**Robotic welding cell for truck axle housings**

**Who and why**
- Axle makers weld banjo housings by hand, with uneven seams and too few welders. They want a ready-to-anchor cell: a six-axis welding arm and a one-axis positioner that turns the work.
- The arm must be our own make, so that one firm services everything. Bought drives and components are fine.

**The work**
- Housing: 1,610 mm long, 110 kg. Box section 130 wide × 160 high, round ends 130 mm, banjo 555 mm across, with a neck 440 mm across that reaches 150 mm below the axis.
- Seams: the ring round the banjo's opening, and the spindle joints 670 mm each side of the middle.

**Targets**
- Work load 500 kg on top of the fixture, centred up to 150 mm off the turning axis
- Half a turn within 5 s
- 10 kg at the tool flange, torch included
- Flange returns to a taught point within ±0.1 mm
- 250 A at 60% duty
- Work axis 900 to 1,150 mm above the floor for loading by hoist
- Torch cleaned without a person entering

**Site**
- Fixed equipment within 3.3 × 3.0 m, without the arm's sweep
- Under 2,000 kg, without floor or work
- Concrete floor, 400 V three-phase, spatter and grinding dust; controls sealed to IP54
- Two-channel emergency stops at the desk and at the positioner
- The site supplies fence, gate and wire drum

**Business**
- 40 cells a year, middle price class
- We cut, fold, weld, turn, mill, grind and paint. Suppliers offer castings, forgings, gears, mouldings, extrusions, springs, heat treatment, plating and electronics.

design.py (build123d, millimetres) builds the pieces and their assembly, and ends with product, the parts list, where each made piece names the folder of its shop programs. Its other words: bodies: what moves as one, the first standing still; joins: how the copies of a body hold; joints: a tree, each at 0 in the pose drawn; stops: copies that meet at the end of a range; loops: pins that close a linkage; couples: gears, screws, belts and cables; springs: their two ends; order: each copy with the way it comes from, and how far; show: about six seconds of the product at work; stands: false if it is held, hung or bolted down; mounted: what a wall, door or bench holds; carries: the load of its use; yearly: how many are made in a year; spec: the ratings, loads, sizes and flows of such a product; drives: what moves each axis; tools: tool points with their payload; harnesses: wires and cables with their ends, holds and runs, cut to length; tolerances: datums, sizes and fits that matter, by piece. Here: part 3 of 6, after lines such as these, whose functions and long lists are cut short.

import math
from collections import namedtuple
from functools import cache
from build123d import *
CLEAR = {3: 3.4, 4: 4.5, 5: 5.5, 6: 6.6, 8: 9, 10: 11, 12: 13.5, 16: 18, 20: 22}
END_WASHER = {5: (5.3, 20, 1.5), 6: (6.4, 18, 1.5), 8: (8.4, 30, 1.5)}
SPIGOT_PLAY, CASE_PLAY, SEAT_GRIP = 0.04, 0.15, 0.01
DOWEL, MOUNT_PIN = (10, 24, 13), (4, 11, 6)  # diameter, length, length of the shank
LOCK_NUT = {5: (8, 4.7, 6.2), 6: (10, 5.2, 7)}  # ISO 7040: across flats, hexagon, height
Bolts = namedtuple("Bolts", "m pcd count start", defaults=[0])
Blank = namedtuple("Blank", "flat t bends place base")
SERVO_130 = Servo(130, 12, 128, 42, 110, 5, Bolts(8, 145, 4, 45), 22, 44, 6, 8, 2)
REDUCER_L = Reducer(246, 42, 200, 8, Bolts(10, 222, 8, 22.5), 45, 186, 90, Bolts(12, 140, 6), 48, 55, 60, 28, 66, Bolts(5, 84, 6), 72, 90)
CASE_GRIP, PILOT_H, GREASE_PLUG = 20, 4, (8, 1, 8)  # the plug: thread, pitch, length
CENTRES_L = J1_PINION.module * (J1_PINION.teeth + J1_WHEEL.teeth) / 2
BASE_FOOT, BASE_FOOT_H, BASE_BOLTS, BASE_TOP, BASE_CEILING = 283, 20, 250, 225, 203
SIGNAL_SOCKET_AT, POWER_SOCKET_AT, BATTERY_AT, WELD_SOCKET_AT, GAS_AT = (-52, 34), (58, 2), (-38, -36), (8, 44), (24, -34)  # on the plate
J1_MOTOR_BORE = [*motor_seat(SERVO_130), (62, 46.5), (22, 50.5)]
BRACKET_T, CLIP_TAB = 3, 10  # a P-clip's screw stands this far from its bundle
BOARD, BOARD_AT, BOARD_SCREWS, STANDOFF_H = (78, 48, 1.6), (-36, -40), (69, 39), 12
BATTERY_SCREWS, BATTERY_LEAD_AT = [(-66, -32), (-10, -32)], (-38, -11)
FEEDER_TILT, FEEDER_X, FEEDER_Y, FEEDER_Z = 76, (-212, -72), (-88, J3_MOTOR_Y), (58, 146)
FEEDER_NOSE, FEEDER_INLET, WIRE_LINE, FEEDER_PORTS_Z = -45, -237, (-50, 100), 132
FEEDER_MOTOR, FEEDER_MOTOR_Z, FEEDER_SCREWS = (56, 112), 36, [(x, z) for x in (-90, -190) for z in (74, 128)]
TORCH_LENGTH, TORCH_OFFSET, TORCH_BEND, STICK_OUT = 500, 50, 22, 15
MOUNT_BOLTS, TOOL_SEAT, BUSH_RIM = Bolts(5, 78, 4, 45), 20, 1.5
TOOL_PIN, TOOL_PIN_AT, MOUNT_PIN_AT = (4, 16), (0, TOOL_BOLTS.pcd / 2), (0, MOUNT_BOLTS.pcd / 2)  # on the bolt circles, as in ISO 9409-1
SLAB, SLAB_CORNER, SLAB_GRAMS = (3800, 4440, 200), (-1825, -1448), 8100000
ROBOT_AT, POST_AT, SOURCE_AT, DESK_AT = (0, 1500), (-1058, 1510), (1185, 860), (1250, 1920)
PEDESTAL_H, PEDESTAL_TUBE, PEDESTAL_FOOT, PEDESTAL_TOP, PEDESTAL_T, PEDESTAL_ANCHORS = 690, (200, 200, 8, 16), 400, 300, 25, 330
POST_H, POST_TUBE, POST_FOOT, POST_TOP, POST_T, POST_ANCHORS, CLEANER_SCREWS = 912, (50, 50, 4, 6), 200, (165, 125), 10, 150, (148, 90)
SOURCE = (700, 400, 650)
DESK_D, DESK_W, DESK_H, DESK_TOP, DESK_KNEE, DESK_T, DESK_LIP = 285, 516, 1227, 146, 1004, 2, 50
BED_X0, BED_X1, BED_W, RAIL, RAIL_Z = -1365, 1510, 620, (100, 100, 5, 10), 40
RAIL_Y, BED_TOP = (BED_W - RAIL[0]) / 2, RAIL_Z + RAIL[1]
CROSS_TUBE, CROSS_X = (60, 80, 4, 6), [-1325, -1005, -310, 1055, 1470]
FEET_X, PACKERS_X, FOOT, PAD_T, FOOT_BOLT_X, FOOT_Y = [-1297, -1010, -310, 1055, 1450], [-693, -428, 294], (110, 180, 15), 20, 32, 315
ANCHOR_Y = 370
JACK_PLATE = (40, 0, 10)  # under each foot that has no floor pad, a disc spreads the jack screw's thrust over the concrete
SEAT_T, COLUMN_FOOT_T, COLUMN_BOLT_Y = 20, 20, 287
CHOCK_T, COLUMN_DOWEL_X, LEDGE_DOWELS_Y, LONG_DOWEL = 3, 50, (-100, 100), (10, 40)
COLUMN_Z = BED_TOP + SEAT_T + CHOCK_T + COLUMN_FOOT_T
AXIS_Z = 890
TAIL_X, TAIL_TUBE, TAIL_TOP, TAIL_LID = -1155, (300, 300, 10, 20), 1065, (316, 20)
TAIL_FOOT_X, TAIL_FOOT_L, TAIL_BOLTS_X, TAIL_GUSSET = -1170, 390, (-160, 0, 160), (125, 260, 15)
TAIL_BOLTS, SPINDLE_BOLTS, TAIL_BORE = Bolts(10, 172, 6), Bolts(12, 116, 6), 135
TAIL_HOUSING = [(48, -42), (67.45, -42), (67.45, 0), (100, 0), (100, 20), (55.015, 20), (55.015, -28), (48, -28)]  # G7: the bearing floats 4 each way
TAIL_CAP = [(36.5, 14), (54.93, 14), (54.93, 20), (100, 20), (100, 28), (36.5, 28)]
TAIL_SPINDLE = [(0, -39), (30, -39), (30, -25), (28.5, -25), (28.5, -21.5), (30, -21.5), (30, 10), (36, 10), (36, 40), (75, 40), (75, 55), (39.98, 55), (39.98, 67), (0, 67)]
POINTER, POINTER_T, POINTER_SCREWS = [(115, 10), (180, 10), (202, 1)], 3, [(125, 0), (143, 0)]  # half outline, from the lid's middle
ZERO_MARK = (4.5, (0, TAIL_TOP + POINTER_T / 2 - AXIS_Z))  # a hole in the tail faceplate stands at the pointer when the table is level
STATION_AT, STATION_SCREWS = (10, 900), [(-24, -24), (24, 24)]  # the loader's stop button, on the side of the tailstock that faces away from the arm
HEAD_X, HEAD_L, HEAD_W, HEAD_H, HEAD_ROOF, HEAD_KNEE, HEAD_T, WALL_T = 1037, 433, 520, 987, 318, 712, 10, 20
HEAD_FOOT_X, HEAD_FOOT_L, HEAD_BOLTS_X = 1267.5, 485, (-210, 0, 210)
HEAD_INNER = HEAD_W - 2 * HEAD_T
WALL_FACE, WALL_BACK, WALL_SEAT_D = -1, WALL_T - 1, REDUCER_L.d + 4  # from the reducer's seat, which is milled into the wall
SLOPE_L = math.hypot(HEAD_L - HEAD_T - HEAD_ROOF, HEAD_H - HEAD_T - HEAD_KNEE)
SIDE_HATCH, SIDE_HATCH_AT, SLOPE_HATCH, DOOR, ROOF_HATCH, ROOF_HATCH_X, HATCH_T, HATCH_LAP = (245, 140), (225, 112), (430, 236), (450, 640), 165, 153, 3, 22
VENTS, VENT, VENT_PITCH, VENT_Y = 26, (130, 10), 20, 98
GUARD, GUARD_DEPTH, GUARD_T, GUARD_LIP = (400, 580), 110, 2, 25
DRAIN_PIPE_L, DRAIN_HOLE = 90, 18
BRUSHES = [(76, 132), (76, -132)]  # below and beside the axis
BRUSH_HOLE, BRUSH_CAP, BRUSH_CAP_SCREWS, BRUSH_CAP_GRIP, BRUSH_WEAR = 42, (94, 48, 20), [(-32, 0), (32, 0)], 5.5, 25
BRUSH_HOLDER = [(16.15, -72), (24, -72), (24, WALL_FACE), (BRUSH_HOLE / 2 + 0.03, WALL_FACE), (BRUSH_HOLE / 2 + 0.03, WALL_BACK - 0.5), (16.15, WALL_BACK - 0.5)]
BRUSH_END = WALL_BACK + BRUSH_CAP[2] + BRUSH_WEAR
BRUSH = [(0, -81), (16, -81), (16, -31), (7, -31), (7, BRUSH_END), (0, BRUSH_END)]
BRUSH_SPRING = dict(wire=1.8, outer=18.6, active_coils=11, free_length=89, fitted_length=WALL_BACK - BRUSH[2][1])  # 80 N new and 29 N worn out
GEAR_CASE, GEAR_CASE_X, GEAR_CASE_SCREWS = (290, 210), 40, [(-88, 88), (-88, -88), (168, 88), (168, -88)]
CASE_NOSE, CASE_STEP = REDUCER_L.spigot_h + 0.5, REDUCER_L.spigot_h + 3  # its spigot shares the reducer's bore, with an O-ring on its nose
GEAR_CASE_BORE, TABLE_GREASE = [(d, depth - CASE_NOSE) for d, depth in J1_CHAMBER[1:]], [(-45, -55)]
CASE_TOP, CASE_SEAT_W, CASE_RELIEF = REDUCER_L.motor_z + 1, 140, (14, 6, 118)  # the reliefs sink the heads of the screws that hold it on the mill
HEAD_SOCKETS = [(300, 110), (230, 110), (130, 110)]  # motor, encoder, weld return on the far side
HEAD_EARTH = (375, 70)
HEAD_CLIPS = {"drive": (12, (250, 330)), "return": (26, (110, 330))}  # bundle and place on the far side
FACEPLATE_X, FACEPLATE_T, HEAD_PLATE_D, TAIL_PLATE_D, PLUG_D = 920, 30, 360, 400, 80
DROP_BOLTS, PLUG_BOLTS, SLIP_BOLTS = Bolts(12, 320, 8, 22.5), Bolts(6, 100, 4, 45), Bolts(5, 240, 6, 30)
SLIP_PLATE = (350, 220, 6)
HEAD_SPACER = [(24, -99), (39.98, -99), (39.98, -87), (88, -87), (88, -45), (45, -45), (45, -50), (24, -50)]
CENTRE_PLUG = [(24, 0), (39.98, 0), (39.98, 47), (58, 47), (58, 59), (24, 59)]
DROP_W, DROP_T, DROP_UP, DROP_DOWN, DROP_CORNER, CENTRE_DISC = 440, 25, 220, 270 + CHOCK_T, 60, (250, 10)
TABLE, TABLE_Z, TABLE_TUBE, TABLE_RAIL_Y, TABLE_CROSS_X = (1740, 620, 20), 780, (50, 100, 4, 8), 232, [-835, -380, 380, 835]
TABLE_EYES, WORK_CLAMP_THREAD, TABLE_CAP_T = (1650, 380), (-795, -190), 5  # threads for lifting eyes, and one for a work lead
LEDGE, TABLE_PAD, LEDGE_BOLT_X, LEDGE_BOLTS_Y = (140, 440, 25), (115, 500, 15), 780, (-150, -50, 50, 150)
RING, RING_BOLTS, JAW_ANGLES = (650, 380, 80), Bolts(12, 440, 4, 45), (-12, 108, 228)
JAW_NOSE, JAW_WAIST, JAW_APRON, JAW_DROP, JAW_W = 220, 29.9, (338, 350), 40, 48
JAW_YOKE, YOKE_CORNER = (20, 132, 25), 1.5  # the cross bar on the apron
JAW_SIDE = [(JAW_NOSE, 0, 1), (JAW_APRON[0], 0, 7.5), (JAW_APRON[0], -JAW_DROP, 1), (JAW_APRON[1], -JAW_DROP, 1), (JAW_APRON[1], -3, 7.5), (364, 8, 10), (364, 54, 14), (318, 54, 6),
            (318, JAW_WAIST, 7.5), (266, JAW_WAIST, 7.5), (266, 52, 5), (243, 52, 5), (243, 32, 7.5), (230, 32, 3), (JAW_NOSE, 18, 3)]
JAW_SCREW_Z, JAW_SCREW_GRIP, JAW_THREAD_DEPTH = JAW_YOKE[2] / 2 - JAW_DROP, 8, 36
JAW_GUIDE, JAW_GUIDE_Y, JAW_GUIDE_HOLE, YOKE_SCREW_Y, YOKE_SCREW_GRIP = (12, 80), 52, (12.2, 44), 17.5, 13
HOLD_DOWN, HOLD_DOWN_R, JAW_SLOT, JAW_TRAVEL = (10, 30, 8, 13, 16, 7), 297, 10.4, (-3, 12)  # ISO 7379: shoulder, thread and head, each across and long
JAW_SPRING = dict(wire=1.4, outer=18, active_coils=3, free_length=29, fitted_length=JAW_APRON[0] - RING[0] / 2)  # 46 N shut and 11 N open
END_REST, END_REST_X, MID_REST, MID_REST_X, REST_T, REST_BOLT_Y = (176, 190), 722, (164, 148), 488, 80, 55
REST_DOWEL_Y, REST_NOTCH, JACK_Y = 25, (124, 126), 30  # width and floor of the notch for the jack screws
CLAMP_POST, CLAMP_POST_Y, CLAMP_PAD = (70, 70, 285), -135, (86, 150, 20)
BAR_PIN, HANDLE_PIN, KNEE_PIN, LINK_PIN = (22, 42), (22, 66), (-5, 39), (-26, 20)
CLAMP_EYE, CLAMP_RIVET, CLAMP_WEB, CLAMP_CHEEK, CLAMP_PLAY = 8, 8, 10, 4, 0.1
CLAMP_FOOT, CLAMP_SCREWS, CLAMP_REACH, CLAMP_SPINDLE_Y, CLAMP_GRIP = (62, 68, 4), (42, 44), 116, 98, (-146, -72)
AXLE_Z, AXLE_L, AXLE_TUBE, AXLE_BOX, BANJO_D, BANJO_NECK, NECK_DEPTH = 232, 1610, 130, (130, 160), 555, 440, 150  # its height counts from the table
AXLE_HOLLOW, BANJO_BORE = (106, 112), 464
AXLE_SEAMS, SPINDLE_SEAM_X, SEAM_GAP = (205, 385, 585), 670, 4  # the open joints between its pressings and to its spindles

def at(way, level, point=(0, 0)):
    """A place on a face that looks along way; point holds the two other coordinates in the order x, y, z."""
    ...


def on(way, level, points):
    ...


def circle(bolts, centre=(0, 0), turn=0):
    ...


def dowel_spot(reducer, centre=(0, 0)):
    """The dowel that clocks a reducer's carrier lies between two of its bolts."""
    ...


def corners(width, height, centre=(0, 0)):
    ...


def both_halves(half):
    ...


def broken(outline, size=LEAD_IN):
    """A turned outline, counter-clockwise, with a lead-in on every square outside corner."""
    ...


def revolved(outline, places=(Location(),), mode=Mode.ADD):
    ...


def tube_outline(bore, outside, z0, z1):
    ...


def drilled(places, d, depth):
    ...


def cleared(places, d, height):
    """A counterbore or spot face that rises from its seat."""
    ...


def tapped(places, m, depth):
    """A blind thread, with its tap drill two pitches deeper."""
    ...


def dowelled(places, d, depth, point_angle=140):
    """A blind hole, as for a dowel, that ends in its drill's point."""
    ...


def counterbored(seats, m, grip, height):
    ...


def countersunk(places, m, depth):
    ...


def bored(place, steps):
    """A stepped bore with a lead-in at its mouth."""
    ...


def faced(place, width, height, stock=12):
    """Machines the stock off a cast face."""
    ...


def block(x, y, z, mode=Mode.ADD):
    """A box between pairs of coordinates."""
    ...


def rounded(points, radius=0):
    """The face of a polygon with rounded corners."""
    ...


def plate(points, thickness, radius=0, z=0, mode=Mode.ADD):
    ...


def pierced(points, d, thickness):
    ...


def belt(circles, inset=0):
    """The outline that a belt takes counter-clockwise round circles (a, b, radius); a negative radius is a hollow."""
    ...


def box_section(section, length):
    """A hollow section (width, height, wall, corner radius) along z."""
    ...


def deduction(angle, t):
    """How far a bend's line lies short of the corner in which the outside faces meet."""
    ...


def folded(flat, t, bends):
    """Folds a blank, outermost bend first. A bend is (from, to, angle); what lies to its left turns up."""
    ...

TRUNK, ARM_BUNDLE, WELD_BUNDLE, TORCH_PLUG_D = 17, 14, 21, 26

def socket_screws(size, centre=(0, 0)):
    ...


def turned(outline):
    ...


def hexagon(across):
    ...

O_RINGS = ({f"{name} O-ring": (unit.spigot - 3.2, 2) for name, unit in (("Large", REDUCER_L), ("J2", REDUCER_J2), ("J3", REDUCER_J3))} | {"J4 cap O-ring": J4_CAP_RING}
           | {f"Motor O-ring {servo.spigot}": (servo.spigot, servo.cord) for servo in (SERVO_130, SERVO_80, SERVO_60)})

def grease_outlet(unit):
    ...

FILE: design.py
def spring_pin(size):
    with BuildPart() as pin:
        with Locations((0, 0, -size.length / 2)):
            Cylinder(size.d / 2, size.length)
            chamfer(pin.edges().filter_by(GeomType.CIRCLE), size.taper, 0.5 * size.wall)
            Cylinder(size.d / 2 - size.wall, size.length, mode=Mode.SUBTRACT)
        with Locations((0, -size.d / 2, -size.length / 2)):
            Box(size.slot, size.d, size.length, mode=Mode.SUBTRACT)
    return pin.part


def make_insulating_bush():
    return turned([(2.05, -14), (2.7, -14), (2.7, -BUSH_RIM), (4.7, -BUSH_RIM), (4.7, 0), (2.05, 0)])


def make_standoff():
    return turned(tube_outline(3, 4.2, 0, STANDOFF_H))


def make_weld_socket():
    return turned([(0, -14), (8, -14), (8, -11), (10, -11), (10, 0), (19, 0), (19, 12), (16, 16), (6.5, 16), (6.5, -4), (0, -4)])


PLUG_EXIT = 46  # how far from the connector plate the link cables hang


def make_weld_plug():
    with BuildPart() as part:
        revolved([(0, -2), (6.5, -2), (6.5, 16), (14, 16), (14, PLUG_EXIT + 8), (10, PLUG_EXIT + 12), (0, PLUG_EXIT + 12)])
        revolved(tube_outline(0, 18, 0, 24), [at("-Y", 0, (0, PLUG_EXIT))])
    return part.part


def hood_plug(size):
    width, height, depth = size
    with BuildPart() as part:
        plate(corners(width - 2, height - 20), PLUG_EXIT + 12 - depth, 4, depth)
        chamfer(part.edges().group_by(Axis.Z)[-1], 2)
        plate(corners(width - 8, height - 26), 9, 2, depth - 9)
    return part.part


def make_cable_lug():
    with BuildPart() as part:
        plate(corners(36, 22, (7, 0)), 3, 5)
        revolved(tube_outline(0, 17, 20, 45), [at("+X", 0, (0, 8))])
        pierced([(0, 0)], 8.4, 3)
    return part.part


def make_grease_nipple():
    with BuildPart() as part:
        revolved([(0, -5), (3, -5), (3, 3), (2.2, 5), (3.2, 8), (1.5, 10), (0, 10)])
        plate(hexagon(7), 3)
    return part.part


def make_grease_plug():
    thread, _, length = GREASE_PLUG
    with BuildPart() as part:
        revolved(broken(tube_outline(0, thread, -length, 0)))
        plate(hexagon(4), 4, z=-4, mode=Mode.SUBTRACT)
    return part.part


def make_drain_pipe():
    """Brings the table reducer's outlet out through the guard."""
    thread, _, length = GREASE_PLUG
    with BuildPart() as part:
        plate(hexagon(11), DRAIN_PIPE_L)
        revolved(broken(tube_outline(0, thread, -length, 1)))
        drilled([at("+Z", DRAIN_PIPE_L)], thread, length + 3)
        drilled([at("+Z", DRAIN_PIPE_L)], 4.5, DRAIN_PIPE_L + length)
    return part.part


def panel_socket(size):
    width, height, depth = size
    with BuildPart() as part:
        plate(corners(width, height), 4, 3)
        plate(corners(width - 2, height - 20), depth, 4)
        plate(corners(width - 9, height - 23), 10, 2, -8)
        plate(corners(width - 8, height - 26), 10, 2, depth - 10, Mode.SUBTRACT)
        revolved(tube_outline(0, 6, -width / 2 - 2, width / 2 + 2), on("+X", 0, [(y, depth - 14) for y in (-height / 5, height / 5)]))  # lever pegs
        pierced(socket_screws(size), CLEAR[4], 4)
    return part.part


def make_battery_box():
    with BuildPart() as part:
        plate(corners(86, 62, BATTERY_AT), 32, 5)
        chamfer(part.edges().group_by(Axis.Z)[-1], 2)
        counterbored(on("+Z", 4, BATTERY_SCREWS), 4, 4, 30)
    return part.part


def make_gas_inlet():
    with BuildPart() as part:
        revolved([(0, -14), (3, -14), (3, -10), (4, -10), (4, 0), (7, 0), (7, 22), (5, 24), (5, 30), (0, 30)])
        plate(hexagon(22), 9)
        drilled([at("+Z", 30)], 4, 44)
    return part.part


def make_nut(m, across, height):
    return flat(hexagon(across), height, 0, [([(0, 0)], m)])


def lock_nut(m):
    across, steel, height = LOCK_NUT[m]
    with BuildPart() as part:
        plate(hexagon(across), steel)
        revolved([(0, steel), (0.47 * across, steel), (0.4 * across, height), (0, height)])
        pierced([(0, 0)], m, height)
    return part.part


def make_clinch_nut():
    return turned([(2.5, -0.9), (CLINCH_HOLE / 2, -0.9), (CLINCH_HOLE / 2, 0), (4.35, 0), (4.35, 2), (2.5, 2)])


def make_earth_stud():
    return turned(tube_outline(0, 6, 0, 16))


def make_cable_gland():
    with BuildPart() as part:
        revolved([(0, -9), (10, -9), (10, 0), (10, 8), (12, 8), (12, 20), (8, 26), (0, 26)])
        plate(hexagon(24), 5)
        drilled([at("+Z", 26)], MAINS_CABLE_D, 35)
    return part.part


# the torch
NECK_START = 290
NECK_LEG = TORCH_OFFSET / math.sin(math.radians(TORCH_BEND))
TORCH_TIP = Pos(0, -TORCH_OFFSET, TORCH_LENGTH) * Rot(TORCH_BEND, 0, 0)


def make_collision_mount():
    with BuildPart() as part:
        revolved([(30, 34), (53, 34), (56, 37), (56, 58), (54, 59), (54, 62), (56, 63), (56, 82), (50, 88), (0, 88), (0, 70), (20, 70), (20, 38), (30, 38)])
        counterbored(on("+Z", 50, circle(MOUNT_BOLTS)), 5, 16, 40)
        dowelled([at("-Z", 34, MOUNT_PIN_AT)], TOOL_PIN[0], 6)
    return part.part


def make_torch_plug():
    """The hose pack's rear end, which takes wire, current, gas and the collision switch from the feeder."""
    return turned(broken([(2, -20), (8, -20), (8, -2), (TORCH_PLUG_D / 2, -2), (TORCH_PLUG_D / 2, 8), (2, 8)]))


def make_wire_feeder():
    """Roll housing with its lid and pressure knobs, torch socket, worm gear motor, and at the back the coupling for the wire conduit."""
    (x0, x1), (y0, y1), (z0, z1), (wire_y, wire_z), middle = FEEDER_X, FEEDER_Y, FEEDER_Z, WIRE_LINE, sum(FEEDER_X) / 2
    with BuildPart() as part:
        extrude(at("-Y", y1) * rounded([(x0, z0), (x1, z0), (x1, z1), (x0 + 16, z1), (x0, z1 - 16)], 4), y1 - y0)
        extrude(at("-Y", y0, (middle, wire_z)) * rounded(corners(112, 68), 8), 3)
        revolved(broken(tube_outline(0, 16, -2, 12), 1), on("+Z", z1, [(middle + x, wire_y) for x in (-22, 22)]))
        revolved(broken(tube_outline(0, FEEDER_MOTOR[0], 2, FEEDER_MOTOR[1]), 3), [at("+X", x0, (wire_y, FEEDER_MOTOR_Z))])
        revolved(broken(tube_outline(0, 30, x1 - 2, FEEDER_NOSE), 1), [at("+X", 0, WIRE_LINE)])
        revolved(broken(tube_outline(0, 18, FEEDER_INLET, x0 + 2), 1), [at("+X", 0, WIRE_LINE)])
        drilled([at("+X", FEEDER_NOSE, WIRE_LINE)], 16, 20)
        drilled([at("+X", FEEDER_NOSE, WIRE_LINE)], 4, FEEDER_NOSE - FEEDER_INLET)
        tapped(on("+Y", y1, FEEDER_SCREWS), 6, 12)
    return part.part


def make_feeder_socket():
    with BuildPart() as part:
        revolved([(0, -12), (8, -12), (8, 0), (6, 0), (6, 14), (0, 14)])
        plate(hexagon(19), 4)
    return part.part


def make_torch_body():
    return turned([(0, 88), (33, 88), (33, 118), (28, 140), (28, 175), (26, 177), (26, 181), (28, 183), (28, 215), (0, 215)])


def make_neck_nut():
    with BuildPart() as part:
        revolved([(0, 215), (31, 215), (33, 218), (33, 250), (22, 260), (22, 280), (15, NECK_START), (0, NECK_START)])
        drilled(on("+Z", 262, circle(Bolts(0, 70, 12))), 9, 50)
    return part.part


def make_torch_neck():
    knee, end = ((TORCH_TIP * Pos(0, 0, -back)).position for back in (NECK_LEG, 80))
    with BuildPart() as part:
        with BuildLine() as path:
            FilletPolyline((0, 0, NECK_START), knee, end, radius=100)
        with BuildSketch(Plane.XY.offset(NECK_START)):
            Circle(11)
        sweep(path=path.line)
    return part.part


def make_gas_nozzle():
    return turned([(0, -80), (12, -80), (15, -76), (15, -58), (14, -57), (14, -40), (10, -STICK_OUT), (8, -STICK_OUT), (11, -42), (11, -50), (0, -50)])


def make_contact_tip():
    # the filler wire's stick-out is drawn with it
    return turned([(0, -50), (6, -50), (6, -40), (4, -38), (4, -22), (2, -STICK_OUT), (0.6, -STICK_OUT), (0.6, 0), (0, 0)])


# the torch cleaner
SHEAR_SCREWS = [(-38, 254), (12, 254)]
CLEANER_PORTS = [(-4, 42), (-34, 42)]  # control socket and air inlet in its floor


def make_cleaner_body():
    with BuildPart() as part:
        plate(corners(126, 120), 345)
        fillet(part.edges().filter_by(Axis.Y).group_by(Axis.Z)[-1], 16)
        block((-63, 63), (-42, -39), (8, 345), Mode.SUBTRACT)  # seam of the front cover
        block((-58, 58), (-42, -39), (8, 336))
        plate(corners(*POST_TOP), 8, 5)
        block((-45, 15), (-5, 50), (345, 380))  # nozzle vice
        drilled([at("+Z", 380, (-15, 22))], 32, 80)
        revolved(tube_outline(9, 15, 300, 326), [Pos(-15, 22)])  # reamer, drawn back
        pierced(corners(*CLEANER_SCREWS), CLEAR[8], 8)
        block((55, 150), (25, 115), (300, 350))  # sprayer
        block((135, 175), (62, 125), (190, 335))
        revolved(broken(tube_outline(0, 40, 340, 368), 3), on("+Z", 0, [(88, 55), (135, 95)]))
        revolved([(0, 95), (23, 95), (23, 195), (14, 212), (14, 234), (0, 234)], [Pos(98, -42)])  # spray bottle
        block((55, 122), (-59, 30), (232, 275))
        block((55, 118), (20, 80), (232, 305))
        tapped(on("+X", 122, SHEAR_SCREWS), 6, 14)
    return part.part


def make_cleaner_shear():
    with BuildPart() as part:
        block((122, 152), (-55, 61), (90, 272))
        block((149, 152), (-20, -15), (90, 272), Mode.SUBTRACT)
        counterbored(on("+X", 142, SHEAR_SCREWS), 6, 20, 10)
    return part.part


# the power source
def make_source_case():
    with BuildPart() as part:
        block((-SOURCE[0] / 2, SOURCE[0] / 2 - 6), (-SOURCE[1] / 2, SOURCE[1] / 2), (0, SOURCE[2]))
        fillet(part.edges().filter_by(Axis.X).group_by(Axis.Z)[-1], 10)
    return part.part


def make_source_panel():
    with BuildPart() as part:
        block((SOURCE[0] / 2 - 6, SOURCE[0] / 2), (-SOURCE[1] / 2, SOURCE[1] / 2), (0, SOURCE[2]))
        fillet(part.edges().filter_by(Axis.X).group_by(Axis.Z)[-1], 10)
    return part.part


def make_source_handle():
    with BuildPart() as part:
        plate(corners(140, 240, (255, -10)), 16, 6, SOURCE[2])
        plate(corners(96, 190, (255, -10)), 16, 4, SOURCE[2], Mode.SUBTRACT)
    return part.part


def make_eye_bolt():
    """DIN 580, M16."""
    with BuildPart() as part:
        revolved([(0, -27), (8, -27), (8, 0), (17.5, 0), (17.5, 5), (12, 12), (0, 12)])
        with Locations(at("-Y", 0, (0, 32))):
            Torus(24.5, 7)
    return part.part


def flange_socket(d, well=12):
    """A round panel socket with a square flange."""
    with BuildPart() as part:
        plate(corners(d + 18, d + 18), 4, 3)
        revolved([(0, -16), (d / 2, -16), (d / 2, 22), (d / 2 - 2, 22), (d / 2 - 2, 22 - well), (0, 22 - well)])
        pierced(corners(d + 8, d + 8)[::2], CLEAR[4], 4)
    return part.part


def make_axle_housing():
    """The workpiece; z = 0 is its axis."""
    (width, height), r = AXLE_BOX, BANJO_D / 2
    hollow = width / 2 + 200
    waist = math.sqrt((r + 201) ** 2 - hollow**2)
    half = [(0, 0, r), (waist, -hollow, -200), (600, 25 - width / 2, 25), (600, width / 2 - 25, 25), (waist, hollow, -200)]
    neck, outline = -NECK_DEPTH, half + [(-x, -y, radius) for x, y, radius in half]
    with BuildPart() as roots:
        extrude(Face(belt(outline, SEAM_GAP)), height / 2 - SEAM_GAP, both=True)
        fillet(roots.edges().group_by(Axis.Z)[0] + roots.edges().group_by(Axis.Z)[-1], 20 - SEAM_GAP)
    with BuildPart() as inner_seams:
        with Locations((-AXLE_SEAMS[0], 0), (AXLE_SEAMS[0], 0)):
            Box(SEAM_GAP, BANJO_D, 120)
        Cylinder(BANJO_BORE / 2 + SEAM_GAP, height, mode=Mode.INTERSECT)
    with BuildPart() as part:
        extrude(Face(belt(outline)), height / 2, both=True)
        fillet(part.edges().group_by(Axis.Z)[0] + part.edges().group_by(Axis.Z)[-1], 20)
        with Locations([(side * x, 0) for side in (-1, 1) for x in AXLE_SEAMS]):
            Box(SEAM_GAP, BANJO_D, height, mode=Mode.SUBTRACT)
        Box(2 * AXLE_SEAMS[-1], SEAM_GAP, height, mode=Mode.SUBTRACT)
        add(roots.part)
        for way in ("+X", "-X"):
            end = at(way, 0)
            loft([end * Pos(0, 0, x) * rounded(corners(w, h), radius) for x, w, h, radius in ((590, width - 1, height - 1, 20), (615, width - 1, height - 1, 20), (670, 122, 122, 58))], ruled=True)
            revolved([(0, 665), (AXLE_TUBE / 2, 665), (AXLE_TUBE / 2, 775), (52, 782), (50, AXLE_L / 2), (0, AXLE_L / 2)], [end])
            revolved(tube_outline(AXLE_TUBE - 2 * SEAM_GAP, AXLE_TUBE + 1, SPINDLE_SEAM_X, SPINDLE_SEAM_X + SEAM_GAP), [end], Mode.SUBTRACT)
        revolved([(0, neck), (BANJO_NECK / 2, neck), (BANJO_NECK / 2, -112), (238, -108), (238, -70), (250, 70), (250, 90), (0, 90)])
        revolved([(0, neck), (165, neck), (165, -72), (185, -72), (185, -62), (BANJO_BORE / 2, -62), (BANJO_BORE / 2, 70), (217, 70), (217, 90), (0, 90)], mode=Mode.SUBTRACT)
        extrude(at("+X", 0) * rounded(corners(*AXLE_HOLLOW), 16), AXLE_SEAMS[-1], both=True, mode=Mode.SUBTRACT)
        add(inner_seams.part, mode=Mode.SUBTRACT)
        drilled([at("+X", AXLE_L / 2)], 86, AXLE_L)
        drilled([at("+Y", r + 1, (-45, 10))], 26, 70)  # oil filler
    return part.part


# ================================================================ plates and tubes of the weldments
def flat(points, thickness, radius=0, holes=(), windows=()):
    """A cut plate; holes are (points, diameter), windows are (width, height, centre)."""
    with BuildPart() as part:
        plate(points, thickness, radius)
        for where, d in holes:
            pierced(where, d, thickness)
        for width, height, centre in windows:
            plate(corners(width, height, centre), thickness, 12, mode=Mode.SUBTRACT)
    return part.part


def tube(section, length):
    with BuildPart() as part:
        box_section(section, length)
    return part.part


def disc(outside, bore, thickness, holes=()):
    with BuildPart() as part:
        revolved(tube_outline(bore, outside, 0, thickness))
        for where, d in holes:
            pierced(where, d, thickness)
    return part.part


def gusset(width, height, thickness):
    return flat([(0, 0), (width, 0), (width, 12), (12, height), (0, height)], thickness)


def both_sides(xs, y):
    return [(x, side * y) for side in (-1, 1) for x in xs]


# ---------------------------------------------------------------- slab and bed
def foot_places(xs, z):
    return [Pos(x, side * FOOT_Y, z) * Rot(0, 0, 90 + 90 * side) for side in (-1, 1) for x in xs]


JACK_AT, ANCHOR_AT = (-FOOT_BOLT_X, FOOT_Y - ANCHOR_Y), (FOOT_BOLT_X, FOOT_Y - ANCHOR_Y)


def slab_sockets():
    """Thread and place of each anchor socket."""
    spots = [place * Pos(*ANCHOR_AT) for place in foot_places(FEET_X + PACKERS_X, 0)] + [place * Pos(*JACK_AT) for place in foot_places(PACKERS_X, 0)]
    spots += on("+Z", 0, corners(POST_ANCHORS, POST_ANCHORS, POST_AT) + [(DESK_AT[0] + x, DESK_AT[1] + y) for x, y in DESK_ANCHORS])
    return [(12, spot) for spot in spots] + [(20, spot) for spot in on("+Z", 0, corners(PEDESTAL_ANCHORS, PEDESTAL_ANCHORS, ROBOT_AT))]


def make_slab():
    with BuildPart() as part:
        block((SLAB_CORNER[0], SLAB_CORNER[0] + SLAB[0]), (SLAB_CORNER[1], SLAB_CORNER[1] + SLAB[1]), (-SLAB[2], 0))
        for m in (12, 20):
            drilled([spot for size, spot in slab_sockets() if size == m], m, 60)
    return part.part


def make_bed_rail():
    return tube(RAIL, BED_X1 - BED_X0 - 10)


def make_rail_cap():
    return flat(corners(RAIL[0] - 4, RAIL[1] - 4), 5, 8, [([(0, 0)], 22)])


def make_bed_cross_member():
    return tube(CROSS_TUBE, BED_W - 2 * RAIL[0])


def deck(k):
    return flat(corners(CROSS_X[k + 1] - CROSS_X[k] - CROSS_TUBE[0], BED_W - 2 * RAIL[0], ((CROSS_X[k] + CROSS_X[k + 1]) / 2, 0)), 3)


def make_short_deck():
    return deck(1)


def make_long_deck():
    return deck(2)


def column_seat(length, bolts, thickness, d, dowel=LONG_DOWEL[0]):
    y = RAIL_Y - COLUMN_BOLT_Y
    return flat(corners(length, RAIL[0] - 10), thickness, 5, [([(x, y) for x in bolts], d), ([(COLUMN_DOWEL_X, y)], dowel)])


def make_tail_seat():
    return column_seat(TAIL_FOOT_L, TAIL_BOLTS_X, SEAT_T, 12)


def make_head_seat():
    return column_seat(HEAD_FOOT_L, HEAD_BOLTS_X, SEAT_T, 12)


def make_tail_chock():
    return column_seat(TAIL_FOOT_L, TAIL_BOLTS_X, CHOCK_T, CLEAR[12], CLEAR[12])


def make_head_chock():
    return column_seat(HEAD_FOOT_L, HEAD_BOLTS_X, CHOCK_T, CLEAR[12], CLEAR[12])


def make_foot():
    return flat(corners(*FOOT[:2]), FOOT[2], 12, [([JACK_AT], 12), ([ANCHOR_AT], 15)])


def make_foot_gusset():
    return gusset(70, 75, 12)


def make_floor_pad():
    return flat(corners(FOOT[0] + 10, FOOT[1], (0, -8)), PAD_T, 8, [([ANCHOR_AT], 15)])


def make_jack_plate():
    return disc(*JACK_PLATE)

def make_packer_pad():
    return flat(corners(FOOT[0] + 10, FOOT[1], (0, -8)), PAD_T, 8, [([ANCHOR_AT, JACK_AT], 15)])


def make_packer():
    """Bears the rail between its feet."""
    return flat(corners(96, 150), RAIL_Z - PAD_T, 6, [([ANCHOR_AT, JACK_AT], 15)])


# ---------------------------------------------------------------- tailstock
TAIL_COLUMN_H = TAIL_TOP - TAIL_LID[1] - COLUMN_Z
STATION_SEAT = at("-X", -TAIL_TUBE[0] / 2, (STATION_AT[0], STATION_AT[1] - COLUMN_Z))
COLUMN_DOWELS = [(COLUMN_DOWEL_X, -COLUMN_BOLT_Y), (-COLUMN_DOWEL_X, COLUMN_BOLT_Y)]


def make_tail_foot():
    return flat(corners(TAIL_FOOT_L, BED_W), COLUMN_FOOT_T, 15, [(both_sides(TAIL_BOLTS_X, COLUMN_BOLT_Y), CLEAR[12]), (COLUMN_DOWELS, LONG_DOWEL[0]), ([(TAIL_X - TAIL_FOOT_X, 0)], 200)])


def make_tail_column():
    axis = (0, AXIS_Z - COLUMN_Z)
    with BuildPart() as part:
        box_section(TAIL_TUBE, TAIL_COLUMN_H)
        bored(at("+X", TAIL_TUBE[0] / 2, axis), [(TAIL_BORE, 11)])
        drilled(on("+X", TAIL_TUBE[0] / 2, circle(TAIL_BOLTS, axis)), 10, 11)
        drilled([STATION_SEAT * Pos(*spot) for spot in STATION_SCREWS], 4, 11)
    return part.part


def make_tail_lid():
    return flat(corners(TAIL_LID[0], TAIL_LID[0]), TAIL_LID[1], 8, [([(0, 0)], 16), (POINTER_SCREWS, 6)])


def make_zero_pointer():
    return flat(both_halves(POINTER), POINTER_T, 0, [(POINTER_SCREWS, CLEAR[6])])


def make_tail_gusset():
    return gusset(*TAIL_GUSSET)


def make_tail_housing():
    with BuildPart() as part:
        revolved(broken(TAIL_HOUSING))
        pierced(circle(TAIL_BOLTS), CLEAR[10], 20)
    return part.part


def make_tail_cap():
    with BuildPart() as part:
        revolved(broken(TAIL_CAP))
        pierced(circle(TAIL_BOLTS), CLEAR[10], 28)
    return part.part


def make_tail_spindle():
    with BuildPart() as part:
        revolved(broken(TAIL_SPINDLE))
        drilled(on("+Z", 55, circle(SPINDLE_BOLTS)), 12, 15)
    return part.part


# ---------------------------------------------------------------- headstock
def hatch_screws(size, centre=(0, 0)):
    width, height = size[0] - HATCH_LAP, size[1] - HATCH_LAP
    middles = [(centre[0], centre[1] + s * height / 2) if width > height else (centre[0] + s * width / 2, centre[1]) for s in (1, -1)]
    return corners(width, height, centre) + middles


def hatch_window(size, centre=(0, 0)):
    return (size[0] - 2 * HATCH_LAP, size[1] - 2 * HATCH_LAP, centre)


HEAD_SIDE = [(0, 0), (HEAD_L, 0), (HEAD_L, HEAD_KNEE + 3), (HEAD_ROOF + 7, HEAD_H), (0, HEAD_H)]
ROOF_HATCH_BOLTS, DOOR_AT, SOCKET_SIZES = Bolts(6, ROOF_HATCH - HATCH_LAP, 6), (0, 355), (26, 16, 30)


def make_head_near_side():
    return flat(HEAD_SIDE, HEAD_T, 0, [(hatch_screws(SIDE_HATCH, SIDE_HATCH_AT), 6)], [hatch_window(SIDE_HATCH, SIDE_HATCH_AT)])


def make_head_far_side():
    sockets, clips = list(zip(HEAD_SOCKETS, SOCKET_SIZES)), [([(x + d / 2 + CLIP_TAB, z)], 6) for d, (x, z) in HEAD_CLIPS.values()]
    return flat(HEAD_SIDE, HEAD_T, 0, [([centre], d + 1) for centre, d in sockets] + [(corners(d + 8, d + 8, centre)[1::2], 4) for centre, d in sockets] + clips + [([HEAD_EARTH], 8)])


def make_head_wall():
    """In the reducer's coordinates: x points down from the table's axis."""
    below = AXIS_Z - COLUMN_Z
    with BuildPart() as part:
        block((below - HEAD_H + HEAD_T, below), (-HEAD_INNER / 2, HEAD_INNER / 2), (WALL_FACE, WALL_BACK))
        cleared([at("-Z", 0)], WALL_SEAT_D, 2)
        bored(at("-Z", 0), [(REDUCER_L.spigot, WALL_T)])
        cap_screws = [(x + dx, y + dy) for x, y in BRUSHES for dx, dy in BRUSH_CAP_SCREWS]
        for spots, m in ((circle(REDUCER_L.case_bolts), 10), (GEAR_CASE_SCREWS, 8), (GUARD_SCREWS + cap_screws, 6)):
            drilled(on("+Z", WALL_BACK, spots), m, WALL_T)
        for brush in BRUSHES:
            bored(at("-Z", WALL_FACE, brush), [(BRUSH_HOLE, WALL_T)])
    return part.part


def make_head_roof():
    centre = (ROOF_HATCH_X, 0)
    return flat(corners(HEAD_ROOF, HEAD_INNER, (HEAD_ROOF / 2, 0)), HEAD_T, 0, [([centre], ROOF_HATCH - 2 * HATCH_LAP), (circle(ROOF_HATCH_BOLTS, centre), 6)])


def make_head_slope():
    return flat(corners(HEAD_INNER, SLOPE_L), HEAD_T, 0, [(hatch_screws(SLOPE_HATCH), 6)], [hatch_window(SLOPE_HATCH)])


def make_head_back():
    return flat(corners(HEAD_INNER, HEAD_KNEE, (0, HEAD_KNEE / 2)), HEAD_T, 0, [(hatch_screws(DOOR, DOOR_AT), 6)], [hatch_window(DOOR, DOOR_AT)])


def make_head_foot():
    return flat(corners(HEAD_FOOT_L, BED_W), COLUMN_FOOT_T, 15, [(both_sides(HEAD_BOLTS_X, COLUMN_BOLT_Y), CLEAR[12]), (COLUMN_DOWELS, LONG_DOWEL[0])], [(300, 400, (-10, 0))])


def make_lifting_lug():
    with BuildPart() as part:
        extrude(Face(belt([(3, 3, 3), (97, 3, 3), (32, 70, 32)])), 15, dir=(0, 0, 1))
        pierced([(32, 70)], 30, 15)
    return part.part


def hatch(size):
    return flat(corners(*size), HATCH_T, 8, [(hatch_screws(size), CLEAR[6])])


def make_side_hatch():
    return hatch(SIDE_HATCH)


def make_side_hatch_frame():
    return flat(corners(*SIDE_HATCH), HATCH_T, 8, [(hatch_screws(SIDE_HATCH), CLEAR[6])], [hatch_window(SIDE_HATCH)])


def make_slope_hatch():
    return hatch(SLOPE_HATCH)


def make_vented_door():
    with BuildPart() as part:
        add(hatch(DOOR))
        with BuildSketch():
            with GridLocations(2 * VENT_Y, VENT_PITCH, 2, VENTS):
                SlotOverall(*VENT)
        extrude(amount=HATCH_T, mode=Mode.SUBTRACT)
    return part.part


def make_roof_hatch():
    return disc(ROOF_HATCH, 0, HATCH_T, [(circle(ROOF_HATCH_BOLTS), CLEAR[6])])


def make_roof_hatch_frame():
    return disc(ROOF_HATCH, ROOF_HATCH - 2 * HATCH_LAP, HATCH_T, [(circle(ROOF_HATCH_BOLTS), CLEAR[6])])


GUARD_SCREWS = both_sides((-150, 90, 330), GUARD[0] / 2 + GUARD_LIP - 11)


def guard_blank():
    """A tray round the faceplate and the brushes, with two lips on the headstock's wall."""
    back = deduction(90, GUARD_T)
    side, top, bottom = GUARD[0] / 2 - back, back - GUARD[0] / 2, GUARD[1] - GUARD[0] / 2 - back
    lip, end, notch = side + GUARD_DEPTH - 2 * back, GUARD_DEPTH - back - 1, 3.5
    edge = lip + GUARD_LIP + GUARD_T - back
    half = [(top - end, side - notch), (top + notch, side - notch), (top + notch, edge), (bottom - notch, edge), (bottom - notch, side - notch), (bottom + end, side - notch)]
    sheet = rounded(half + [(x, -y) for x, y in half[::-1]]) - Face(Wire.make_circle(HEAD_PLATE_D / 2 + 3))
    bends = [((top, lip), (bottom, lip), -90), ((bottom, -lip), (top, -lip), -90),
             ((top, notch - side), (top, side - notch), 90), ((bottom, side - notch), (bottom, notch - side), 90),
             ((top + notch, side), (bottom - notch, side), 90), ((bottom - notch, -side), (top + notch, -side), 90)]
    return Blank(sheet, GUARD_T, bends, Pos(0, 0, -GUARD_DEPTH), (300, 0))


def make_guard():
    blank = guard_blank()
    with BuildPart() as part:
        add(blank.place * folded(blank.flat, blank.t, blank.bends))
        drilled(on("+Z", 0, GUARD_SCREWS), CLEAR[6], GUARD_T)
        cleared([Pos(0, 0, -WALL_FACE) * grease_outlet(REDUCER_L)], DRAIN_HOLE, DRAIN_PIPE_L)
    return part.part


def make_gear_case():
    """Closes the centre gear in and carries the table's motor; it has the turret's bores."""
    top = REDUCER_L.motor_z
    with BuildPart() as part:
        plate(corners(*GEAR_CASE, (GEAR_CASE_X, 0)), CASE_TOP - WALL_BACK, z=WALL_BACK)
        faced(at("+Z", top, (GEAR_CASE_X, 0)), GEAR_CASE[0], CASE_SEAT_W)
        revolved(tube_outline(0, REDUCER_L.spigot - CASE_PLAY, CASE_STEP, WALL_BACK))
        revolved(tube_outline(0, O_RINGS["Large O-ring"][0], CASE_NOSE, CASE_STEP))
        bored(at("-Z", CASE_NOSE), GEAR_CASE_BORE)
        bored(at("+Z", top, (CENTRES_L, 0)), J1_MOTOR_BORE)
        tapped(on("+Z", top, circle(SERVO_130.bolts, (CENTRES_L, 0))), 8, 15)
        pierced(GEAR_CASE_SCREWS, CLEAR[8], CASE_TOP)
        dowelled(on("-Z", WALL_BACK, GEAR_CASE_SCREWS), *CASE_RELIEF)
        drilled(on("+Z", top, TABLE_GREASE), 6, 24)
    return part.part


def make_brush_holder():
    return turned(broken(BRUSH_HOLDER))


def make_brush_cap():
    with BuildPart() as part:
        plate(corners(*BRUSH_CAP[:2]), BRUSH_CAP[2])
        pierced([(0, 0)], 14.5, BRUSH_CAP[2])
        pierced(BRUSH_CAP_SCREWS, CLEAR[6], BRUSH_CAP[2])
        drilled(on("+Z", BRUSH_CAP[2], BRUSH_CAP_SCREWS), END_WASHER[6][1] + 1, BRUSH_CAP[2] - BRUSH_CAP_GRIP)
    return part.part


def make_brush():
    with BuildPart() as part:
        revolved(broken(BRUSH))
        tapped([at("+Z", BRUSH_END)], 8, 16)
    return part.part


def coil_spring(spring):
    # drawn as the sleeve that its coils fill
    return turned(tube_outline(spring["outer"] - 2 * spring["wire"], spring["outer"], 0, spring["fitted_length"]))


def make_brush_spring():
    return coil_spring(BRUSH_SPRING)


def make_head_spacer():
    with BuildPart() as part:
        revolved(broken(HEAD_SPACER))
        drilled(on("+Z", -REDUCER_L.length, circle(REDUCER_L.out_bolts)), CLEAR[12], 42)
        dowelled([at("+Z", -REDUCER_L.length, dowel_spot(REDUCER_L))], DOWEL[0], DOWEL[2])
    return part.part


def make_slip_plate():
    with BuildPart() as part:
        add(disc(*SLIP_PLATE))
        countersunk(on("+Z", SLIP_PLATE[2], circle(SLIP_BOLTS)), 5, SLIP_PLATE[2])
    return part.part


# ---------------------------------------------------------------- table; in faceplates and drop plates z points to the table's middle
def faceplate(d, bolts):
    with BuildPart() as part:
        revolved(tube_outline(0, d, -FACEPLATE_T, 0))
        bored(at("+Z", 0), [(PLUG_D, FACEPLATE_T)])
        counterbored(on("+Z", -13, circle(bolts)), 12, FACEPLATE_T, 13)
        drilled(on("+Z", 0, circle(DROP_BOLTS)), 12, FACEPLATE_T)
        drilled(on("+Z", 0, circle(SLIP_BOLTS)), 5, FACEPLATE_T)  # for the slip plate; at the tail, jacking threads
    return part.part


def make_tail_faceplate():
    with BuildPart() as part:
        add(faceplate(TAIL_PLATE_D, SPINDLE_BOLTS))
        drilled([at("+Z", 0, ZERO_MARK[1])], ZERO_MARK[0], FACEPLATE_T)
    return part.part


def make_head_faceplate():
    return faceplate(HEAD_PLATE_D, REDUCER_L.out_bolts)


def make_drop_plate():
    half = DROP_W / 2
    side = [(half, -DROP_DOWN), (half, DROP_UP - DROP_CORNER), (half - DROP_CORNER, DROP_UP)]
    with BuildPart() as part:
        plate(side + [(-x, y) for x, y in side[::-1]], DROP_T, 4)
        bored(at("+Z", DROP_T), [(PLUG_D, DROP_T)])
        counterbored(on("+Z", DROP_T - 13, circle(DROP_BOLTS)), 12, DROP_T, 13)
        pierced(circle(PLUG_BOLTS), 6, DROP_T)
    return part.part


def make_centre_disc():
    return disc(CENTRE_DISC[0], PLUG_D + 1, CENTRE_DISC[1], [(circle(PLUG_BOLTS), CLEAR[6])])


def make_centre_plug():
    with BuildPart() as part:
        revolved(broken(CENTRE_PLUG))
        counterbored(on("+Z", 52, circle(PLUG_BOLTS)), 6, 5, 7)
    return part.part


def ledge_holes(d, dowel=LONG_DOWEL[0]):
    return [([(LEDGE_BOLT_X, y) for y in LEDGE_BOLTS_Y], d), ([(LEDGE_BOLT_X, y) for y in LEDGE_DOWELS_Y], dowel)]


def make_ledge():
    inner = FACEPLATE_X - DROP_T
    return flat(corners(*LEDGE[:2], (inner - LEDGE[0] / 2, 0)), LEDGE[2], 0, ledge_holes(CLEAR[12]))


def make_table_chock():
    return flat(corners(48, LEDGE[1], (LEDGE_BOLT_X, 0)), CHOCK_T, 5, ledge_holes(CLEAR[12], CLEAR[12]))


def make_table_pad():
    return flat(corners(*TABLE_PAD[:2], (TABLE[0] / 2 - TABLE_PAD[0] / 2, 0)), TABLE_PAD[2], 5, ledge_holes(12))


def make_table_rail():
    return tube(TABLE_TUBE, TABLE[0] - 2 * TABLE_CAP_T)


def make_table_rail_cap():
    return flat(corners(TABLE_TUBE[0] - 4, TABLE_TUBE[1] - 4), TABLE_CAP_T, 6)


def make_table_cross_member():
    return tube(TABLE_TUBE, 2 * TABLE_RAIL_Y - TABLE_TUBE[0])


def fixture_bolts():
    rests = both_sides([side * x for side in (-1, 1) for x in (END_REST_X, MID_REST_X)], REST_BOLT_Y)
    return rests + [(side * MID_REST_X + x, CLAMP_POST_Y) for side in (-1, 1) for x in (-18, 18)] + circle(RING_BOLTS)


def rest_dowels():
    return both_sides((-END_REST_X, END_REST_X), REST_DOWEL_Y)


def make_table_top():
    length, width, cut = TABLE[0] / 2, TABLE[1] / 2, 25
    end = [(length - cut, -width), (length, cut - width), (length, width - cut), (length - cut, width)]
    return flat(end + [(-x, -y) for x, y in end], TABLE[2], 0, [(fixture_bolts(), CLEAR[12]), (rest_dowels(), LONG_DOWEL[0]), (corners(*TABLE_EYES), 16), ([WORK_CLAMP_THREAD], 12)])


# ---------------------------------------------------------------- fixture
def on_jaw_line(radius, y=0):
    """Places level with the jaw's screw that look outward: on it, or at y to both sides."""
    return on("+X", radius, [(side, JAW_SCREW_Z) for side in sorted({-y, y})])


def make_centre_ring():
    with BuildPart() as part:
        add(disc(*RING))
        tapped(on("-Z", 0, circle(RING_BOLTS)), 12, 24)
        for jaw in (Pos(0, 0, RING[2]) * Rot(0, 0, angle) for angle in JAW_ANGLES):
            tapped([jaw * Pos(HOLD_DOWN_R, 0)], HOLD_DOWN[2], HOLD_DOWN[3] + 2)
            tapped([jaw * place for place in on_jaw_line(RING[0] / 2)], 12, JAW_THREAD_DEPTH)
            dowelled([jaw * place for place in on_jaw_line(RING[0] / 2, JAW_GUIDE_Y)], *JAW_GUIDE_HOLE, 118)
    return part.part


def jaw_side():
    face = rounded([corner[:2] for corner in JAW_SIDE])
    for x, y, radius in JAW_SIDE:
        face = face.fillet_2d(radius, [face.vertices().sort_by_distance((x, y, 0))[0]])
    return face


def make_jaw_block():
    """The slope over its nose leads the banjo's neck in."""
    apron = JAW_APRON[1] - JAW_APRON[0]
    with BuildPart() as part:
        extrude(at("-Y", 0) * jaw_side(), JAW_W / 2, both=True)
        extrude(Face(belt([(HOLD_DOWN_R - travel, 0, JAW_SLOT / 2) for travel in JAW_TRAVEL])), JAW_WAIST, dir=(0, 0, 1), mode=Mode.SUBTRACT)
        drilled(on_jaw_line(JAW_APRON[1]), CLEAR[12], apron)
        drilled(on_jaw_line(JAW_APRON[1], YOKE_SCREW_Y), 6, apron)
    return part.part


def make_jaw_yoke():
    (depth, length, height), seat = JAW_YOKE, JAW_APRON[1]
    with BuildPart() as part:
        extrude(at("-Y", 0, (seat + depth / 2, JAW_SCREW_Z)) * rounded(corners(depth, height), YOKE_CORNER), length / 2, both=True)
        counterbored(on_jaw_line(seat + JAW_SCREW_GRIP), 12, JAW_SCREW_GRIP, depth)
        counterbored(on_jaw_line(seat + YOKE_SCREW_GRIP, YOKE_SCREW_Y), 6, YOKE_SCREW_GRIP, depth)
        drilled(on_jaw_line(seat + depth, JAW_GUIDE_Y), JAW_GUIDE[0], depth)
    return part.part


def make_jaw_spring():
    return coil_spring(JAW_SPRING)


def make_shoulder_screw():
    d, length, thread, thread_l, head, head_h = HOLD_DOWN
    with BuildPart() as part:
        revolved(broken([(0, -thread_l), (thread / 2, -thread_l), (thread / 2, 0), (d / 2, 0), (d / 2, length), (head / 2, length), (head / 2, length + head_h), (0, length + head_h)]))
        plate(hexagon(5), 4, z=length + head_h - 4, mode=Mode.SUBTRACT)
    return part.part


def rest_block(side):
    """A rest's body from its half outline, with the threads in its foot."""
    plate(side + [(-x, y) for x, y in side[::-1]], REST_T, z=-REST_T / 2)
    tapped(on("-Y", side[0][1], [(-REST_BOLT_Y, 0), (REST_BOLT_Y, 0)]), 12, 24)


VEE_ROOT = AXLE_Z - AXLE_TUBE / math.sqrt(2)


def end_rest_side(stock=0):
    half, height, root = END_REST[0] / 2, END_REST[1], VEE_ROOT + stock * math.sqrt(2)
    return [(half, CHOCK_T - stock), (half, height), (height - root, height), (12, root + 12), (12, VEE_ROOT - 4)]


def mid_rest_side(stock=0):
    (width, height), (notch, floor) = MID_REST, REST_NOTCH
    return [(width / 2, -stock), (width / 2, height), (notch / 2 - stock, height), (notch / 2 - stock, floor + stock)]


def make_end_rest():
    with BuildPart() as part:
        rest_block(end_rest_side())
        dowelled(on("-Y", CHOCK_T, [(-REST_DOWEL_Y, 0), (REST_DOWEL_Y, 0)]), LONG_DOWEL[0], 20)
    return part.part


def make_rest_chock():
    """Ground to bring its vee to the master housing."""
    return flat(corners(REST_T, END_REST[0]), CHOCK_T, 2, [(both_sides([0], REST_BOLT_Y), CLEAR[12]), (both_sides([0], REST_DOWEL_Y), CLEAR[12])])


def make_mid_rest():
    with BuildPart() as part:
        rest_block(mid_rest_side())
        tapped(on("+Y", REST_NOTCH[1], [(-JACK_Y, 0), (JACK_Y, 0)]), 16, 32)
    return part.part


def make_clamp_post():
    with BuildPart() as part:
        plate(corners(*CLAMP_POST[:2], (0, CLAMP_POST_Y)), CLAMP_POST[2], 8)
        tapped(on("-Z", 0, [(-18, CLAMP_POST_Y), (18, CLAMP_POST_Y)]), 12, 24)
        tapped(on("+Z", CLAMP_POST[2], corners(*CLAMP_SCREWS, (0, CLAMP_POST_Y))), 8, 18)
    return part.part


def make_clamp_pad():
    return flat(corners(*CLAMP_PAD[:2]), CLAMP_PAD[2], 4, [([(0, CLAMP_POST_Y + CLAMP_SPINDLE_Y)], 10)])


# the bought toggle clamp: base and handle lie in the middle, and the cheeks of bar and link to both sides
CHEEK_IN, CHEEK_OUT = CLAMP_WEB / 2 + CLAMP_PLAY, CLAMP_WEB / 2 + CLAMP_PLAY + CLAMP_CHEEK
PAD_Z = AXLE_Z + AXLE_BOX[1] / 2


def eyes(*centres):
    return Face(belt([(*centre, CLAMP_EYE) for centre in centres]))


def across_clamp(face, half, mode=Mode.ADD):
    extrude(at("+X", 0) * face, half, both=True, mode=mode)


def clamp_rivets(centres, play):
    r, head = CLAMP_RIVET / 2, CHEEK_OUT + play
    half = [(r, head), (r + 2.5, head), (r + 2, head + 1.5), (r - 1, head + 2.5), (0, head + 2.5)]
    revolved([(x, -z) for x, z in half[::-1]] + half, on("+X", 0, centres))


def clamp_bores(centres):
    drilled(on("+X", CHEEK_OUT, centres), CLAMP_RIVET + CLAMP_PLAY / 2, 2 * CHEEK_OUT)


def make_clamp_base():
    rear, (front, top), rest = LINK_PIN[0] - CLAMP_EYE, BAR_PIN, KNEE_PIN[1] - CLAMP_EYE
    with BuildPart() as part:
        plate(corners(*CLAMP_FOOT[:2]), CLAMP_FOOT[2], 6)
        across_clamp(rounded([(rear, 0), (front + CLAMP_EYE, 0), (front + CLAMP_EYE, rest), (rear, rest)], 3), CLAMP_WEB / 2)
        across_clamp(eyes((front, top / 2), BAR_PIN), CLAMP_WEB / 2)
        clamp_rivets([BAR_PIN, LINK_PIN], CLAMP_PLAY)
        pierced(corners(*CLAMP_SCREWS), CLEAR[8], CLAMP_FOOT[2])
    return part.part


def make_clamp_bar():
    """A U, in which the spindle can be set along the bar."""
    (heel, level), bow = HANDLE_PIN, CLAMP_REACH - CHEEK_OUT
    with BuildPart() as part:
        across_clamp(eyes(BAR_PIN, (heel + 14, level), HANDLE_PIN), CHEEK_OUT)
        extrude(Pos(0, 0, level) * Face(belt([(0, heel + CHEEK_OUT, CHEEK_OUT), (0, bow, CHEEK_OUT)])), CLAMP_EYE, both=True)
        extrude(Face(belt([(0, 0, CHEEK_IN), (0, bow, CHEEK_IN)])), level + CLAMP_EYE, dir=(0, 0, 1), mode=Mode.SUBTRACT)
        clamp_bores([BAR_PIN])
        clamp_rivets([HANDLE_PIN], 0)
    return part.part


def make_clamp_link():
    with BuildPart() as part:
        across_clamp(eyes(LINK_PIN, KNEE_PIN), CHEEK_OUT)
        across_clamp(eyes(LINK_PIN, KNEE_PIN), CHEEK_IN, Mode.SUBTRACT)
        clamp_bores([LINK_PIN])
        clamp_rivets([KNEE_PIN], 0)
    return part.part


def make_clamp_handle():
    (tip, neck), level = CLAMP_GRIP, KNEE_PIN[1]
    with BuildPart() as part:
        across_clamp(Face(belt([(tip + 12, level, 12), (neck - 10, level, 10)])), CLAMP_WEB / 2 + 3)
        fillet(part.edges().group_by(Axis.X)[0] + part.edges().group_by(Axis.X)[-1], 5)
        across_clamp(eyes(KNEE_PIN, (neck - 15, level)), CLAMP_WEB / 2)
        across_clamp(eyes(KNEE_PIN, HANDLE_PIN), CLAMP_WEB / 2)
        clamp_bores([HANDLE_PIN, KNEE_PIN])
    return part.part


def make_clamp_spindle():
    """M10; two flanged nuts hold it in the bar at the height that gives the clamping force, and a third locks the pad."""
    pad_top, level = PAD_Z + CLAMP_PAD[2] - CLAMP_POST[2], HANDLE_PIN[1]
    with BuildPart() as part:
        revolved(broken(tube_outline(0, 10, pad_top - 16, level + 18)))
        plate(hexagon(16), 4, z=pad_top)
        for nut in (at("+Z", level + CLAMP_EYE), at("-Z", level - CLAMP_EYE)):
            revolved(tube_outline(0, 22, 0, 1.5), [nut])
            extrude(nut * rounded(hexagon(16)), 5.5)
    return part.part


def clamp_swing():
    """How far the handle turns on the bar, until its front eye rests on the base."""
    bar, handle, knee, link = (Vector(pin) for pin in (BAR_PIN, HANDLE_PIN, KNEE_PIN, LINK_PIN))
    crank, upper, lower, drop = (handle - bar).length, (knee - handle).length, (knee - link).length, bar.Y - knee.Y
    opened = bar - Vector(math.sqrt(crank**2 - drop**2), drop)
    span = link - opened
    spread = math.degrees(math.acos((upper**2 + span.length**2 - lower**2) / (2 * upper * span.length)))
    return round((bar - opened).get_angle(span) + spread - (bar - handle).get_angle(knee - handle), 1)


# ---------------------------------------------------------------- pedestal and post
def make_pedestal_foot():
    return flat(corners(PEDESTAL_FOOT, PEDESTAL_FOOT), PEDESTAL_T, 15, [(corners(PEDESTAL_ANCHORS, PEDESTAL_ANCHORS), CLEAR[20]), ([(0, 0)], 120)])


def make_pedestal_column():
    return tube(PEDESTAL_TUBE, PEDESTAL_H - 2 * PEDESTAL_T)


def make_pedestal_gusset():
    return gusset(90, 130, 12)


def make_pedestal_top():
    return flat(corners(PEDESTAL_TOP, PEDESTAL_TOP), PEDESTAL_T, 12, [(corners(BASE_BOLTS, BASE_BOLTS), 16), ([(0, 0)], 176)])


def make_post_foot():
    return flat(corners(POST_FOOT, POST_FOOT), POST_T, 10, [(corners(POST_ANCHORS, POST_ANCHORS), CLEAR[12]), ([(0, 0)], 22)])


def make_post():
    return tube(POST_TUBE, POST_H - 2 * POST_T)


def make_post_top():
    return flat(corners(*POST_TOP), POST_T, 5, [(corners(*CLEANER_SCREWS), 8), (CLEANER_PORTS, 18)])


# ---------------------------------------------------------------- control desk: x from its front, which faces the arm
DESK_INNER, DESK_ANCHORS = DESK_W / 2 - DESK_T, both_sides((45, 240), 222)
DESK_SLOPE = math.degrees(math.atan2(DESK_H - DESK_KNEE, DESK_D - DESK_TOP))
DESK_SLOPE_L = math.hypot(DESK_H - DESK_KNEE, DESK_D - DESK_TOP)
# The desk is sealed to IP54: its panel closes on a foam gasket, and a filter fan keeps it under pressure against an outlet filter
DESK_SILL, DESK_JAMB, GASKET_T, GASKET_GAP = 135, 32, 3, 2
DESK_OPENING, DESK_OPENING_Z = (2 * (DESK_INNER - DESK_JAMB), DESK_KNEE - DESK_LIP - DESK_SILL), (DESK_KNEE - DESK_LIP + DESK_SILL) / 2
DESK_PANEL = corners(DESK_OPENING[0] + 2 * DESK_JAMB, DESK_OPENING[1] + 2 * DESK_JAMB, (0, DESK_OPENING_Z))
JAMB_Y, JAMB_SCREWS_Z = DESK_INNER - DESK_JAMB / 2, [DESK_OPENING_Z + 210 * k for k in (-1, 0, 1)]

LIP_SCREWS = [(y, DESK_OPENING_Z + z) for y, z in both_sides((-JAMB_Y, -80, 80, JAMB_Y), (DESK_OPENING[1] + DESK_JAMB) / 2)]
DESK_PANEL_SCREWS = LIP_SCREWS + [(y, z) for z, y in both_sides(JAMB_SCREWS_Z, JAMB_Y)]
FILTER, FILTER_CUTOUT, FILTER_SCREWS, FILTER_GRIP = (204, 18), 177, corners(186, 186), 6
FILTERS = {"Filter fan": (850, 90), "Outlet filter": (250, 22)}  # height, and depth inside
RACK, RACK_Z, RACK_SCREWS = (400, 620, 210), 480, (370, 590)
DESK_SIDE = [(0, 0), (DESK_D, 0), (DESK_D, DESK_H), (DESK_D - DESK_TOP, DESK_H), (0, DESK_KNEE)]
GLAND_AT, EARTH_STUD_AT, MAINS_CABLE_D, CLINCH_HOLE = (180, 70), (110, 110), 9.6, 6.4
MAIN_SWITCH_AT, SWITCH_NOTCH, STATION_H = (110, 640), (3.2, 13), 50  # the notch of IEC 60947-5-1 keeps the switch from turning
LINKS = {"Table earth": (-134, 6), "Table encoder": (-110, 6), "Table power": (-83, 10), "Table stop": (-56, 6), "Weld control": (-32, 7), "Robot power": (2, 18), "Robot signal": (40, 10),  # y and diameter
         "Robot earth": (64, 6), "Cleaner control": (86, 7), "Gate": (108, 8), "Pendant": (134, 8)}
ENTRY, ENTRY_WINDOW, ENTRY_Z = (340, 70, 14), (300, 46), 65
ENTRY_SCREWS = corners(322, 50, (0, ENTRY_Z))
STOP_BUTTON = Pos((DESK_D - DESK_TOP) / 2, -150, (DESK_H + DESK_KNEE) / 2) * Rot(0, -DESK_SLOPE, 0)


def make_desk_near_side():
    return flat(DESK_SIDE, DESK_T, 3)


def make_desk_far_side():
    (x, z), (width, reach) = MAIN_SWITCH_AT, SWITCH_NOTCH
    with BuildPart() as part:
        add(flat(DESK_SIDE, DESK_T, 3, [([GLAND_AT], 20.5), ([EARTH_STUD_AT], 6), ([MAIN_SWITCH_AT], 22.5)]))
        block((x, x + reach), (z - width / 2, z + width / 2), (0, DESK_T), Mode.SUBTRACT)
    return part.part
